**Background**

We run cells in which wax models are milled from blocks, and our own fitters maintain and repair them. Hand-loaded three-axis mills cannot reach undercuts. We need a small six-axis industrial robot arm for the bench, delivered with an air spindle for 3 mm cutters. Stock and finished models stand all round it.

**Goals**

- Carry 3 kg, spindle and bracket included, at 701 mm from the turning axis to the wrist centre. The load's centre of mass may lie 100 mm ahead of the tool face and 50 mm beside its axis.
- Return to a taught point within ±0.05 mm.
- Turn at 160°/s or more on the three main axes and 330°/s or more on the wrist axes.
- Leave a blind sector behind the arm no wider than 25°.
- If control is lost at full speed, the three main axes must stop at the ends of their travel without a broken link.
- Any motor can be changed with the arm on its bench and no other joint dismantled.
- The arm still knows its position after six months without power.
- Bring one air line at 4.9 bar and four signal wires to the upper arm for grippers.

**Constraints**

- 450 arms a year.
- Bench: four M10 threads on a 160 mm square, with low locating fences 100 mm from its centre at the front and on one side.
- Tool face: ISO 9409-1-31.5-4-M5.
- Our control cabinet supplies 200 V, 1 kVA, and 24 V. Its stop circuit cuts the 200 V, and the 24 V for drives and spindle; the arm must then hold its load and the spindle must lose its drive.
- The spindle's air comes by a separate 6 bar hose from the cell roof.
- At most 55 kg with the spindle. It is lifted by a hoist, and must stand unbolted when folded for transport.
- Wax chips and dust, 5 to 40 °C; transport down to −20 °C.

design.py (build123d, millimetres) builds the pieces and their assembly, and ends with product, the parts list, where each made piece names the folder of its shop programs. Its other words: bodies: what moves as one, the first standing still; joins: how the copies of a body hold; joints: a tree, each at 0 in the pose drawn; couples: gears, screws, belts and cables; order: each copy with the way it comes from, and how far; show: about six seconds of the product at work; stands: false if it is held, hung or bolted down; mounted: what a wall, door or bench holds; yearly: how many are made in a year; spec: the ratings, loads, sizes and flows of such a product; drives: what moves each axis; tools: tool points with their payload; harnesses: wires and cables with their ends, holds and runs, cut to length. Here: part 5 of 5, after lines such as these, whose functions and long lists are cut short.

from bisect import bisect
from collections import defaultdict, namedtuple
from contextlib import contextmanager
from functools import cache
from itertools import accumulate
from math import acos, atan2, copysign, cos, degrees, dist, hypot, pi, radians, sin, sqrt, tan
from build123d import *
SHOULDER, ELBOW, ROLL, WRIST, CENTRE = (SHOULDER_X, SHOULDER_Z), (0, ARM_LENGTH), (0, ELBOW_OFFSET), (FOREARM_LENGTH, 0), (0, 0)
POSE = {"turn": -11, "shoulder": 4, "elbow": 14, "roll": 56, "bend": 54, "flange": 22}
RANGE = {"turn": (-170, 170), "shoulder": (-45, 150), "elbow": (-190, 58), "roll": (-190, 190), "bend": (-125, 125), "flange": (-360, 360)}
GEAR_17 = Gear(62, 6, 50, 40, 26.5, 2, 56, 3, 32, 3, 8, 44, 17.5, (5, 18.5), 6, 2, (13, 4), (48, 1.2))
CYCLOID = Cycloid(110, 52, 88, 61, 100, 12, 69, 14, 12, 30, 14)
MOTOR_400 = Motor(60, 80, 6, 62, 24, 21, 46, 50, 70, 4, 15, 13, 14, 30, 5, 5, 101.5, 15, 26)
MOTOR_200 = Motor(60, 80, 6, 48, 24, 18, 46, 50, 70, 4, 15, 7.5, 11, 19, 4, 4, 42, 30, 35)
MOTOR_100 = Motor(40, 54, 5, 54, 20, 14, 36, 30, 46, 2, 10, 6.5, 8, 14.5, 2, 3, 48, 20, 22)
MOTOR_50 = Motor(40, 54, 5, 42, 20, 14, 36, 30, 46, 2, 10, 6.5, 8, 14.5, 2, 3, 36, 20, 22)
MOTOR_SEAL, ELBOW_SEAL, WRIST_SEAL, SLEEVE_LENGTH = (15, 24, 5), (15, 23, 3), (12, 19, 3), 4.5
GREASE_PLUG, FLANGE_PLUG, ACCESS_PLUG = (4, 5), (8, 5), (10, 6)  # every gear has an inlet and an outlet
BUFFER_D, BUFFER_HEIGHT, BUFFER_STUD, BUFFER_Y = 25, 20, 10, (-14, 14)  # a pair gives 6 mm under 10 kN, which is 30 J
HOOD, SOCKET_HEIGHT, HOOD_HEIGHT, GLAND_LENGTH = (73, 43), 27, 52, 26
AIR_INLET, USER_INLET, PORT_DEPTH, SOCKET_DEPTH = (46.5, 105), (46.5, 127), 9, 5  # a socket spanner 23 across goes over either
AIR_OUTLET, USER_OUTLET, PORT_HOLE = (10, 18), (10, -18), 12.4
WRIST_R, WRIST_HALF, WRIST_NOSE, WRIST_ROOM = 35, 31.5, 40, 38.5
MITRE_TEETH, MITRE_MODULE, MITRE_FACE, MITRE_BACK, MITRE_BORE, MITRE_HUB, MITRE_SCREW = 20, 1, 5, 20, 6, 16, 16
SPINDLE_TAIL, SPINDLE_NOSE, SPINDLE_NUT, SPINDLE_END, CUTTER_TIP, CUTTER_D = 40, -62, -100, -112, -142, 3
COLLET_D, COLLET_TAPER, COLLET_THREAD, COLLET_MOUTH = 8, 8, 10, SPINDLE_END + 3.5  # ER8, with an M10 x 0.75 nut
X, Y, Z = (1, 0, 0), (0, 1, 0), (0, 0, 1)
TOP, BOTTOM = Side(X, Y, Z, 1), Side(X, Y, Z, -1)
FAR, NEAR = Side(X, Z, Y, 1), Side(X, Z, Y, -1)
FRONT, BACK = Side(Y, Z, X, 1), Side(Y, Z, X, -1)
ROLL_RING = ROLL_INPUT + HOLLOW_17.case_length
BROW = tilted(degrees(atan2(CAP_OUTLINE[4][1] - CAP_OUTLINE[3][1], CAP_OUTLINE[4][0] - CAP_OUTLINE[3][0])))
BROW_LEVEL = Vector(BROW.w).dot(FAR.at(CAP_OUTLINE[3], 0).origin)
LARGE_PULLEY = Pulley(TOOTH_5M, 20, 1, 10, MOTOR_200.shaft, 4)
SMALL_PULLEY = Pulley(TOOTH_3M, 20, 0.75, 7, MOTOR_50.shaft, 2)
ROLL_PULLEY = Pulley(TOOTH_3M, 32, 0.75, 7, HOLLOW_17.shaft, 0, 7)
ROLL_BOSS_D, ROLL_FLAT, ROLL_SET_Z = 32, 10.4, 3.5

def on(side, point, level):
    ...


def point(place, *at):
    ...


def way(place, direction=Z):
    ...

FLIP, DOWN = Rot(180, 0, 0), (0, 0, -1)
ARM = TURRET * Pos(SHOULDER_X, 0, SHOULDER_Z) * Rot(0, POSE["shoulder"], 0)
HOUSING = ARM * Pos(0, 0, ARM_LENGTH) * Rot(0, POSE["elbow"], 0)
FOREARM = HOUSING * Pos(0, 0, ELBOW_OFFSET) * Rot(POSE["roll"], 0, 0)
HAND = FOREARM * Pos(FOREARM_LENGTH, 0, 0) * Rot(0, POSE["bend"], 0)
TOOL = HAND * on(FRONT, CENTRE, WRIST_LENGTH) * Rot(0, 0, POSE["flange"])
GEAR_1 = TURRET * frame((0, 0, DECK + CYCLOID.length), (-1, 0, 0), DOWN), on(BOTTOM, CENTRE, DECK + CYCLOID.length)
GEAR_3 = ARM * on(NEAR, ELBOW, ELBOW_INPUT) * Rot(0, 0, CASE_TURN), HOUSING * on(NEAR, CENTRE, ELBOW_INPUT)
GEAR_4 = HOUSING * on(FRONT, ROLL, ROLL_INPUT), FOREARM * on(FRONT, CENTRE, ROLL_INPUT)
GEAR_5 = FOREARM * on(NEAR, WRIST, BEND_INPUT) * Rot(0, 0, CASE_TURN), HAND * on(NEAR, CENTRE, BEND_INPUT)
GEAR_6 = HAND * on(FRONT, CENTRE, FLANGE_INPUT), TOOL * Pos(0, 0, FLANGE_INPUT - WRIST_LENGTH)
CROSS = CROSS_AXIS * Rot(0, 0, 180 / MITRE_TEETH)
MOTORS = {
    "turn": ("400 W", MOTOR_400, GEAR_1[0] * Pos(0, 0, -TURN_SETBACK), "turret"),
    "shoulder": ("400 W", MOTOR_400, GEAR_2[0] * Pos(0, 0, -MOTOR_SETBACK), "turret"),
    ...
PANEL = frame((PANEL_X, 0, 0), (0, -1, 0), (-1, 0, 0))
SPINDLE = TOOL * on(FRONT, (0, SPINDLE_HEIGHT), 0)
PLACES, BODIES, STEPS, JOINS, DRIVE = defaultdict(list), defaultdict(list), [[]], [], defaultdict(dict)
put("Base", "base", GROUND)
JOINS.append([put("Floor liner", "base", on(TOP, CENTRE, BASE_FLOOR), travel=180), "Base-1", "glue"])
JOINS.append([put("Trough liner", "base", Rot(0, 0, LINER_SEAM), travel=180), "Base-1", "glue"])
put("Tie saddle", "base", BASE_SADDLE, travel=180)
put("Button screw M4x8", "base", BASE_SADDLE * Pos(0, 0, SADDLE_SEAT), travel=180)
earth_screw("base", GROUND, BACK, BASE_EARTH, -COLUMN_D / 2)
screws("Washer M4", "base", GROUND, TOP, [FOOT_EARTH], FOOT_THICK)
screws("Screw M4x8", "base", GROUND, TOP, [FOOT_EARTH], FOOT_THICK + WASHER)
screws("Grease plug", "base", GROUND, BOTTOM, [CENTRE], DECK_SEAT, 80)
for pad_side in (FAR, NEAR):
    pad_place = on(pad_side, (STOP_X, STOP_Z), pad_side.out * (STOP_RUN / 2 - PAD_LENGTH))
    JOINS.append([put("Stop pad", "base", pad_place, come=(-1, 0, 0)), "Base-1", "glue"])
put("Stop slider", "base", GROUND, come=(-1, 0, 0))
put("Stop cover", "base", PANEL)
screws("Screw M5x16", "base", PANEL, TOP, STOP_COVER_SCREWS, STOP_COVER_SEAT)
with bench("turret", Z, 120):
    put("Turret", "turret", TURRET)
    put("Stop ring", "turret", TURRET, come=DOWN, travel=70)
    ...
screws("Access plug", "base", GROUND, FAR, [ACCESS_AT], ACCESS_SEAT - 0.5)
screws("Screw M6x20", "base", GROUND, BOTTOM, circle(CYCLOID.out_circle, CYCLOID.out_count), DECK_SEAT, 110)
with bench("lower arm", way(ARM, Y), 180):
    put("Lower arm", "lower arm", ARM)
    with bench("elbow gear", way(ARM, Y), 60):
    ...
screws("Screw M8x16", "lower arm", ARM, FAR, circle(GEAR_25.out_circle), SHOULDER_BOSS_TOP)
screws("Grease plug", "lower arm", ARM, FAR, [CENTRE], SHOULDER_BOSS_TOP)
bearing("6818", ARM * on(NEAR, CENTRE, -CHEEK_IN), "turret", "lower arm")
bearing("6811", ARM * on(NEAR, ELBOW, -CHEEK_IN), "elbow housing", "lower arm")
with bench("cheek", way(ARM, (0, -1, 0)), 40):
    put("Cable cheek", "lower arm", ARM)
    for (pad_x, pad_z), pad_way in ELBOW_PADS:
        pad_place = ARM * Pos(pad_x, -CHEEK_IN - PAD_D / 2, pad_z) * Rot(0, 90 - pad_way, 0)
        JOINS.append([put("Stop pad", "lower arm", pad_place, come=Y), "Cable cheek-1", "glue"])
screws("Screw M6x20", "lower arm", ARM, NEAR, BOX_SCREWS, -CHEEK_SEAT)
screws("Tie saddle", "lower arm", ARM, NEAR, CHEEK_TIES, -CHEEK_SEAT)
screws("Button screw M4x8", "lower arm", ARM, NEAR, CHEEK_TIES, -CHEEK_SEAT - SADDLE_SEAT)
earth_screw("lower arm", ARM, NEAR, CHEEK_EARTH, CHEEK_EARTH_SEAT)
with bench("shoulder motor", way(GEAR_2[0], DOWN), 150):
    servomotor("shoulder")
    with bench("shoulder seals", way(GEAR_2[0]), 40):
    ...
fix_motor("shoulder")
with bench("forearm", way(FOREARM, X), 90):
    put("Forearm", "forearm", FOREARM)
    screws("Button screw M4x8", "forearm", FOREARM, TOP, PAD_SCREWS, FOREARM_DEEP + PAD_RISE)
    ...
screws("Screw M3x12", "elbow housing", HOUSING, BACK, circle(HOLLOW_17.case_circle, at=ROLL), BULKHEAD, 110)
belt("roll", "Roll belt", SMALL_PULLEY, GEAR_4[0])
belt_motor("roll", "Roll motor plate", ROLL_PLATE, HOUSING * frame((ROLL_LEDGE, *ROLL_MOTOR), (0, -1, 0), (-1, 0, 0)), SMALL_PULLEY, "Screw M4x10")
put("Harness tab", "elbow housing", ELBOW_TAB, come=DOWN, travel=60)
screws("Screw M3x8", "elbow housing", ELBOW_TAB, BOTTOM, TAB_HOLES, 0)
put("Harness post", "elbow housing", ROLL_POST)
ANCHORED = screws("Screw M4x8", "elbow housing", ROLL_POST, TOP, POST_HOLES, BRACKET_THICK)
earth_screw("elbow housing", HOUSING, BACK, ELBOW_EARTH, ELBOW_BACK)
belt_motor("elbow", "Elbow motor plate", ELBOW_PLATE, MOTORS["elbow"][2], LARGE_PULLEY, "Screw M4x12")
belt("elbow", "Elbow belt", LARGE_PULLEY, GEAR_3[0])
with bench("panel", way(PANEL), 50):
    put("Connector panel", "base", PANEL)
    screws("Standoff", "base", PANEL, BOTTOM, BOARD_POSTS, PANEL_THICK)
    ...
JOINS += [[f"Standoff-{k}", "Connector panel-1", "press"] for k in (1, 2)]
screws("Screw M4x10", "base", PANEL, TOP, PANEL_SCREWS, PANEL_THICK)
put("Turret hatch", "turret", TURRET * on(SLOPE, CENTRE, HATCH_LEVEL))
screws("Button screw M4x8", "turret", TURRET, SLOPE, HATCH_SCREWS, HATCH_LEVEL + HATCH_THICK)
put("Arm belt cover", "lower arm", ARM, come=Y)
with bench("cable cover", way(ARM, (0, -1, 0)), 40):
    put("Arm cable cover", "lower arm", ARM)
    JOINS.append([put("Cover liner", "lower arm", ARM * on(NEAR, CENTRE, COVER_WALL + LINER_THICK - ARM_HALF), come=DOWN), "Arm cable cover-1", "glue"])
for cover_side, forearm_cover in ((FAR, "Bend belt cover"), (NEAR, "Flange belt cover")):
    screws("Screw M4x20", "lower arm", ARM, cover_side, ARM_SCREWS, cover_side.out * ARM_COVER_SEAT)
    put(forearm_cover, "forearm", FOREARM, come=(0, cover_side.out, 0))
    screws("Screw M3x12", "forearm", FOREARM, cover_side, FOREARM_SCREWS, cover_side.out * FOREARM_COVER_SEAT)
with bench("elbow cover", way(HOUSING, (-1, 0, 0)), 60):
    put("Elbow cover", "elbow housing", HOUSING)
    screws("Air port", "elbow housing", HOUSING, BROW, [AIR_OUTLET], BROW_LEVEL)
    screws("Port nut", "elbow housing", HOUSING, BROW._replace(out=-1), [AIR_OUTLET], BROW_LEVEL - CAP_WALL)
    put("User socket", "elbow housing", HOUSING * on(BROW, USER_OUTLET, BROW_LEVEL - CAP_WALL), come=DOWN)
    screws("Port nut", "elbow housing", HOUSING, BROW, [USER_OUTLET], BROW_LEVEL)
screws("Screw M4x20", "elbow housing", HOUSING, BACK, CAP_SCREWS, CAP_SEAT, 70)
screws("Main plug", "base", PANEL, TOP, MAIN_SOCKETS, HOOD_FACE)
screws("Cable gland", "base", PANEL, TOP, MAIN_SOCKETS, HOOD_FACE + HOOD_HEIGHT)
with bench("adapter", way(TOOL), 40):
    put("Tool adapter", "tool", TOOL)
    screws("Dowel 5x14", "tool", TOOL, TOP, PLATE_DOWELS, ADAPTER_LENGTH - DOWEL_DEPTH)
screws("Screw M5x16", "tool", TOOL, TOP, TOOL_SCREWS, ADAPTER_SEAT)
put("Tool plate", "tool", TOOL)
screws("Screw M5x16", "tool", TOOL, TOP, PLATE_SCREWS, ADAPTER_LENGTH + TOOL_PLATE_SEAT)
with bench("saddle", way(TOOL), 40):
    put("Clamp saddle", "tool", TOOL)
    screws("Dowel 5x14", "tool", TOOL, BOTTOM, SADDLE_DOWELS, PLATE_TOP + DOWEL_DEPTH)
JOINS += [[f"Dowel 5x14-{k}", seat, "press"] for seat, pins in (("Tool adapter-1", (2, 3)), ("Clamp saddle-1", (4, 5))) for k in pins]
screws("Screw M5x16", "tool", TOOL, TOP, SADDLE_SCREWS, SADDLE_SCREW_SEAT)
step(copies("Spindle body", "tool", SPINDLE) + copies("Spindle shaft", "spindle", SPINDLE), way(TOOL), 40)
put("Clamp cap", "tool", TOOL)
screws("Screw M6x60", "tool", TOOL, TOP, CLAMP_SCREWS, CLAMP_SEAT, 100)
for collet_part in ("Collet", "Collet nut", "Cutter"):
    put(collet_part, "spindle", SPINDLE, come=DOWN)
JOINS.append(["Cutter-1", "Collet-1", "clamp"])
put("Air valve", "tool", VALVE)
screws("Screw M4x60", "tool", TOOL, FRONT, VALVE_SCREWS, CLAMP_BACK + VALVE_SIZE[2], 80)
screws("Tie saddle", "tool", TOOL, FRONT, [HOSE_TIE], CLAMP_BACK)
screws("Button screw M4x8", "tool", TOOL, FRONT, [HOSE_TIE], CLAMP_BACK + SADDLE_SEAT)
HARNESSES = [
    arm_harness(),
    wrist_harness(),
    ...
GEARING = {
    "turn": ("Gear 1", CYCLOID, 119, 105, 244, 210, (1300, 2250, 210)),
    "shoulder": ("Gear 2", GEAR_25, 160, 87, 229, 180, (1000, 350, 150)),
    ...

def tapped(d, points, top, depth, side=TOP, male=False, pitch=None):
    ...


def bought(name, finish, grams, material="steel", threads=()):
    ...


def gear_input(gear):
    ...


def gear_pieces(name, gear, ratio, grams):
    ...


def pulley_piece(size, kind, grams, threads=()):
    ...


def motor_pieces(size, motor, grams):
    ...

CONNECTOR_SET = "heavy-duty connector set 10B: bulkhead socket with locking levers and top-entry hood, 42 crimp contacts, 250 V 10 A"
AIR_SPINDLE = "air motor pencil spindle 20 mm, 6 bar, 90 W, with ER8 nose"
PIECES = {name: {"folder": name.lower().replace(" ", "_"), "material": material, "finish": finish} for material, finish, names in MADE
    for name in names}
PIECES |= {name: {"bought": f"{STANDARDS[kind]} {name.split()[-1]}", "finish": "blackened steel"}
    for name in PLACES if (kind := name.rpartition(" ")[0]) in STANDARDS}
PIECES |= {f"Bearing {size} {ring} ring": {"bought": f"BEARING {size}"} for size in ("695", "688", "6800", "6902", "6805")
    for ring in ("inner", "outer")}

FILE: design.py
PIECES |= {f"Bearing {size} {ring} ring": bought(f"sealed ball bearing {size}-2RS", "steel", grams) for size, grams in (("6811", 42), ("6818", 140))
    for ring in ("inner", "outer")}
for gear_name, gear_kind, gear_ratio, *_, gear_grams in GEARING.values():
    PIECES |= gear_pieces(gear_name, gear_kind, gear_ratio, gear_grams)
PIECES |= motor_pieces("400 W", MOTOR_400, (1300, 300)) | motor_pieces("200 W", MOTOR_200, (1050, 230))
PIECES |= motor_pieces("100 W", MOTOR_100, (570, 100)) | motor_pieces("50 W", MOTOR_50, (460, 80))
PIECES |= {
    "Standoff": {"bought": "STANDOFF M3x8"},
    "O-ring": {"bought": "ORING 59x1.5"},
    **{f"{name} seal": bought("radial shaft seal {}x{}x{}".format(*size), "black rubber", grams, "rubber NBR")
        for name, size, grams in (("Motor", MOTOR_SEAL, 4), ("Elbow", ELBOW_SEAL, 1.5), ("Wrist", WRIST_SEAL, 1))},
    "Elbow seal sleeve": bought("hardened and ground collar 11x15x4.5", "steel", 2.9),
    "Wrist seal sleeve": bought("hardened and ground collar 8x12x4.5", "steel", 2.2),
    **{name: bought(f"hexagon socket screw plug M{d}x{length} with thread sealant", "blackened steel", grams,
        threads=tapped(d, [CENTRE], 0, length, male=True))
        for name, (d, length), grams in (("Grease plug", GREASE_PLUG, 0.4), ("Flange plug", FLANGE_PLUG, 1.5), ("Access plug", ACCESS_PLUG, 3))},
    "Grease nipple": bought("funnel-type grease nipple M4", "zinc steel", 0.8, threads=tapped(GREASE_PLUG[0], [CENTRE], 0, GREASE_PLUG[1], male=True)),
    "Elbow pulley": pulley_piece(LARGE_PULLEY, "keyway, two flanges", 19),
    "Elbow motor pulley": pulley_piece(LARGE_PULLEY, "keyway, no flanges", 17),
    "Wrist pulley": pulley_piece(SMALL_PULLEY, "keyway, two flanges", 5),
    "Wrist motor pulley": pulley_piece(SMALL_PULLEY, "keyway, no flanges", 4),
    "Roll pulley": pulley_piece(ROLL_PULLEY, "boss with two M3 holes, two flanges", 14,
        [thread for side in (FRONT, FAR) for thread in tapped(3, [(0, ROLL_SET_Z)], ROLL_BOSS_D / 2, 5, side)]),
    "End washer M3": bought("wide washer 3.2x12x0.8", "zinc steel", 0.7),

    "End washer M4": bought("wide washer 4.2x16x1", "zinc steel", 1.5),
    "Key 2x2": bought("parallel key DIN 6885 A 2x2x6", "steel", 0.2),
    "Key 4x4": bought("parallel key DIN 6885 A 4x4x8", "steel", 0.9),
    "Key 5x5": bought("parallel key DIN 6885 A 5x5x12", "steel", 2.1),
    "Elbow belt": bought("timing belt HTD 450-5M-9", "black rubber", 16, "rubber CR"),
    "Roll belt": bought("timing belt HTD 204-3M-6", "black rubber", 3, "rubber CR"),
    "Bend belt": bought("timing belt HTD 252-3M-6", "black rubber", 4, "rubber CR"),
    "Flange belt": bought("timing belt HTD 360-3M-6", "black rubber", 6, "rubber CR"),
    "Mitre gear": bought("hardened mitre gear, module 1, 20 teeth", "blackened steel", 19,
        threads=tapped(3, [(0, MITRE_SCREW)], MITRE_HUB / 2, 5, FRONT)),
    "Stop pad": bought("solid urethane spring 18 x 34, 60 Shore D", "black rubber", 10, "TPU"),
    "Buffer": bought("urethane buffer 25 x 20, 95 Shore A, on a steel plate with an M6 stud", "grey rubber", 20, "TPU",
        tapped(6, [CENTRE], 0, BUFFER_STUD, male=True)),
    "Tie saddle": bought("cable tie saddle for an M4 screw", "white plastic", 1, "PA6"),
    "Main socket": bought(CONNECTOR_SET, "#85837a paint", 160, "aluminium"),
    "Main plug": bought(CONNECTOR_SET, "#85837a paint", 190, "aluminium", tapped(20, [CENTRE], HOOD_HEIGHT, 10, pitch=1.5)),
    "Cable gland": bought("brass cable gland M20x1.5", "brass", 45, "brass", tapped(20, [CENTRE], 0, 8, male=True, pitch=1.5)),
    "Air port": bought("bulkhead air fitting M12x1 for 4 mm hose", "brass", 14, "brass", tapped(12, [CENTRE], 0, 9, male=True, pitch=1)),
    "User socket": bought("rear-mounted panel socket M12x1, 4 pins, 3 A", "brass", 14, "brass", tapped(12, [CENTRE], 14, 14, male=True, pitch=1)),
    "Port nut": bought("panel nut M12x1", "brass", 2, "brass", tapped(12, [CENTRE], 3, 3, pitch=1)),
    "Battery pack": bought("lithium battery pack 3.6 V 1.2 Ah, ER14250 in a case with lead", "black plastic", 16, "ABS"),
    "Spindle body": bought(AIR_SPINDLE, "steel", 190),
    "Spindle shaft": bought(AIR_SPINDLE, "blackened steel", 60, threads=tapped(COLLET_THREAD, [CENTRE], COLLET_MOUTH, 8, BOTTOM, True, 0.75)),
    "Collet": bought("spring collet ER8, 3 mm, ISO 15488", "steel", 3),
    "Collet nut": bought("collet nut ER8, M10x0.75", "blackened steel", 5, threads=tapped(COLLET_THREAD, [CENTRE], SPINDLE_NUT - 1, 9, pitch=0.75)),
    "Cutter": bought("HSS end mill 3 x 45", "steel", 2.5),
    "Air valve": bought("3/2 solenoid air valve, 24 V, normally closed and venting, with throttle knob, lead and push-in ports", "black plastic", 120,
        "PA6-GF30"),
}

AXES = {
    "turn": ("base", "turret", GEAR_1[0] * Pos(0, 0, CYCLOID.case_length / 2), DOWN),
    "shoulder": ("turret", "lower arm", ARM, Y),
    "elbow": ("lower arm", "elbow housing", HOUSING, Y),
    "roll": ("elbow housing", "forearm", FOREARM * Pos(ROLL_RING + 7, 0, 0), X),
    "bend": ("forearm", "wrist", HAND, Y),
    "flange": ("wrist", "tool", GEAR_6[0] * Pos(0, 0, GEAR_17.floor + 3), Z),
}
FAST_SHAFTS = {f"{axis} rotor": (body, place) for axis, (_, _, place, body) in MOTORS.items()} | {
    "elbow input": ("lower arm", GEAR_3[0]),
    "roll input": ("elbow housing", GEAR_4[0]),
    "bend input": ("forearm", GEAR_5[0]),
    "flange input": ("wrist", GEAR_6[0]),
    "cross shaft": ("wrist", CROSS * Pos(0, 0, WRIST_HALF)),
    "spindle": ("tool", SPINDLE * FLIP),  # right-hand cutting, which keeps the collet nut tight
}


def gear_couple(axis):
    """The output turns against the input."""
    name, gear, ratio, *_ = GEARING[axis]
    fast = f"{axis} input" if f"{axis} input" in FAST_SHAFTS else f"{axis} rotor"
    _, moved, place, direction = AXES[axis]
    body, shaft = FAST_SHAFTS[fast]
    sense = round(Vector(way(place, direction)).dot(Vector(way(shaft)))) * (1 if body == moved else -1)
    return {"follows": fast, "drive": axis, "ratio": sense * ratio, "between": [f"{name} {gear_input(gear)}-1", f"{name} output-1"], "unit": True}


def belt_couple(axis, shaft):
    return {"follows": f"{axis} rotor", "drive": shaft, "between": [DRIVE[axis]["driver"], DRIVE[axis]["driven"]], "belt": DRIVE[axis]["belt"]}


def move(seconds, *angles):
    return {"move": dict(zip([*AXES, "spindle"], angles)), "seconds": seconds}


product = {
    "name": "Six-axis industrial robot arm with milling spindle",
    "yearly": 450,
    "pieces": PIECES,
    "bodies": dict(BODIES),
    "joins": JOINS,
    # Each range is the axis's own; the controller narrows 2, 3 and 4 by posture, and 6 while the hose is fitted
    "joints": [
        *({"name": name, "type": "hinge", "on": fixed, "moves": moved, "at": point(place), "axis": way(place, direction),
            "range": [end - POSE[name] for end in RANGE[name]]} for name, (fixed, moved, place, direction) in AXES.items()),
        *({"name": name, "type": "hinge", "on": body, "moves": name, "at": point(place), "axis": way(place)}
            for name, (body, place) in FAST_SHAFTS.items()),
    ],
    "couples": [
        *map(gear_couple, GEARING),
        {"follows": "cross shaft", "drive": "flange input", "ratio": -1, "between": ["Mitre gear-2", "Mitre gear-1"]},
        *(belt_couple(axis, f"{axis} input") for axis in ("elbow", "roll", "bend")),
        # This belt passes axis 5, so bending also turns the flange by a fiftieth, which the controller cancels
        belt_couple("flange", "cross shaft"),
    ],
    "drives": [
        *({"joint": axis, "by": DRIVE[axis]["motor"], "rated": rated, "peak": peak, "speed": speed, "brake": True,
            **({"with": "bend"} if axis == "flange" else {})} for axis, (_, _, _, rated, peak, speed, _) in GEARING.items()),
        {"joint": "spindle", "by": ["Spindle body-1", "Spindle shaft-1"], "rated": 0.04, "peak": 0.07, "speed": 120000},
    ],
    "tools": [{"on": "Tool flange-1", "at": point(TOOL), "payload_kg": 3}],  # the spindle and its bracket are part of these 3 kg
    "harnesses": HARNESSES,
    # Gears and mitres are greased, their housings' faces get liquid gasket, and the drives' screws thread locker
    "order": STEPS[0],
    "show": [
        move(0.7, 8, 3, -3, 0, 0, 10, 720),
        move(0.7, -6, 5, -6, 0, 0, -10, 1440),
        move(1.3, -30, -15, -15, -56, -95, -20, 2520),
        move(1.5, 45, 0, -8, -112, 35, -45, 3600),
        move(0.7, 24, 4, 0, -112, 0, -44, 4320),
        move(1.4, 0, 0, 0, 0, 0, 0, 5400),
    ],
    "stands": False,
    "mounted": ["Base-1"],
    "spec": {
        "grams": 47400,
        "mates": [["Tool flange-1", "PCD 31.5"]],
        "volts": 200,
        "watts": 1000,
        "flows": [{"of": "air", "bar": 4.9, "in": point(PANEL, *AIR_INLET, 0), "out": point(HOUSING * on(BROW, AIR_OUTLET, BROW_LEVEL)), "bore": 2}],
    },
}
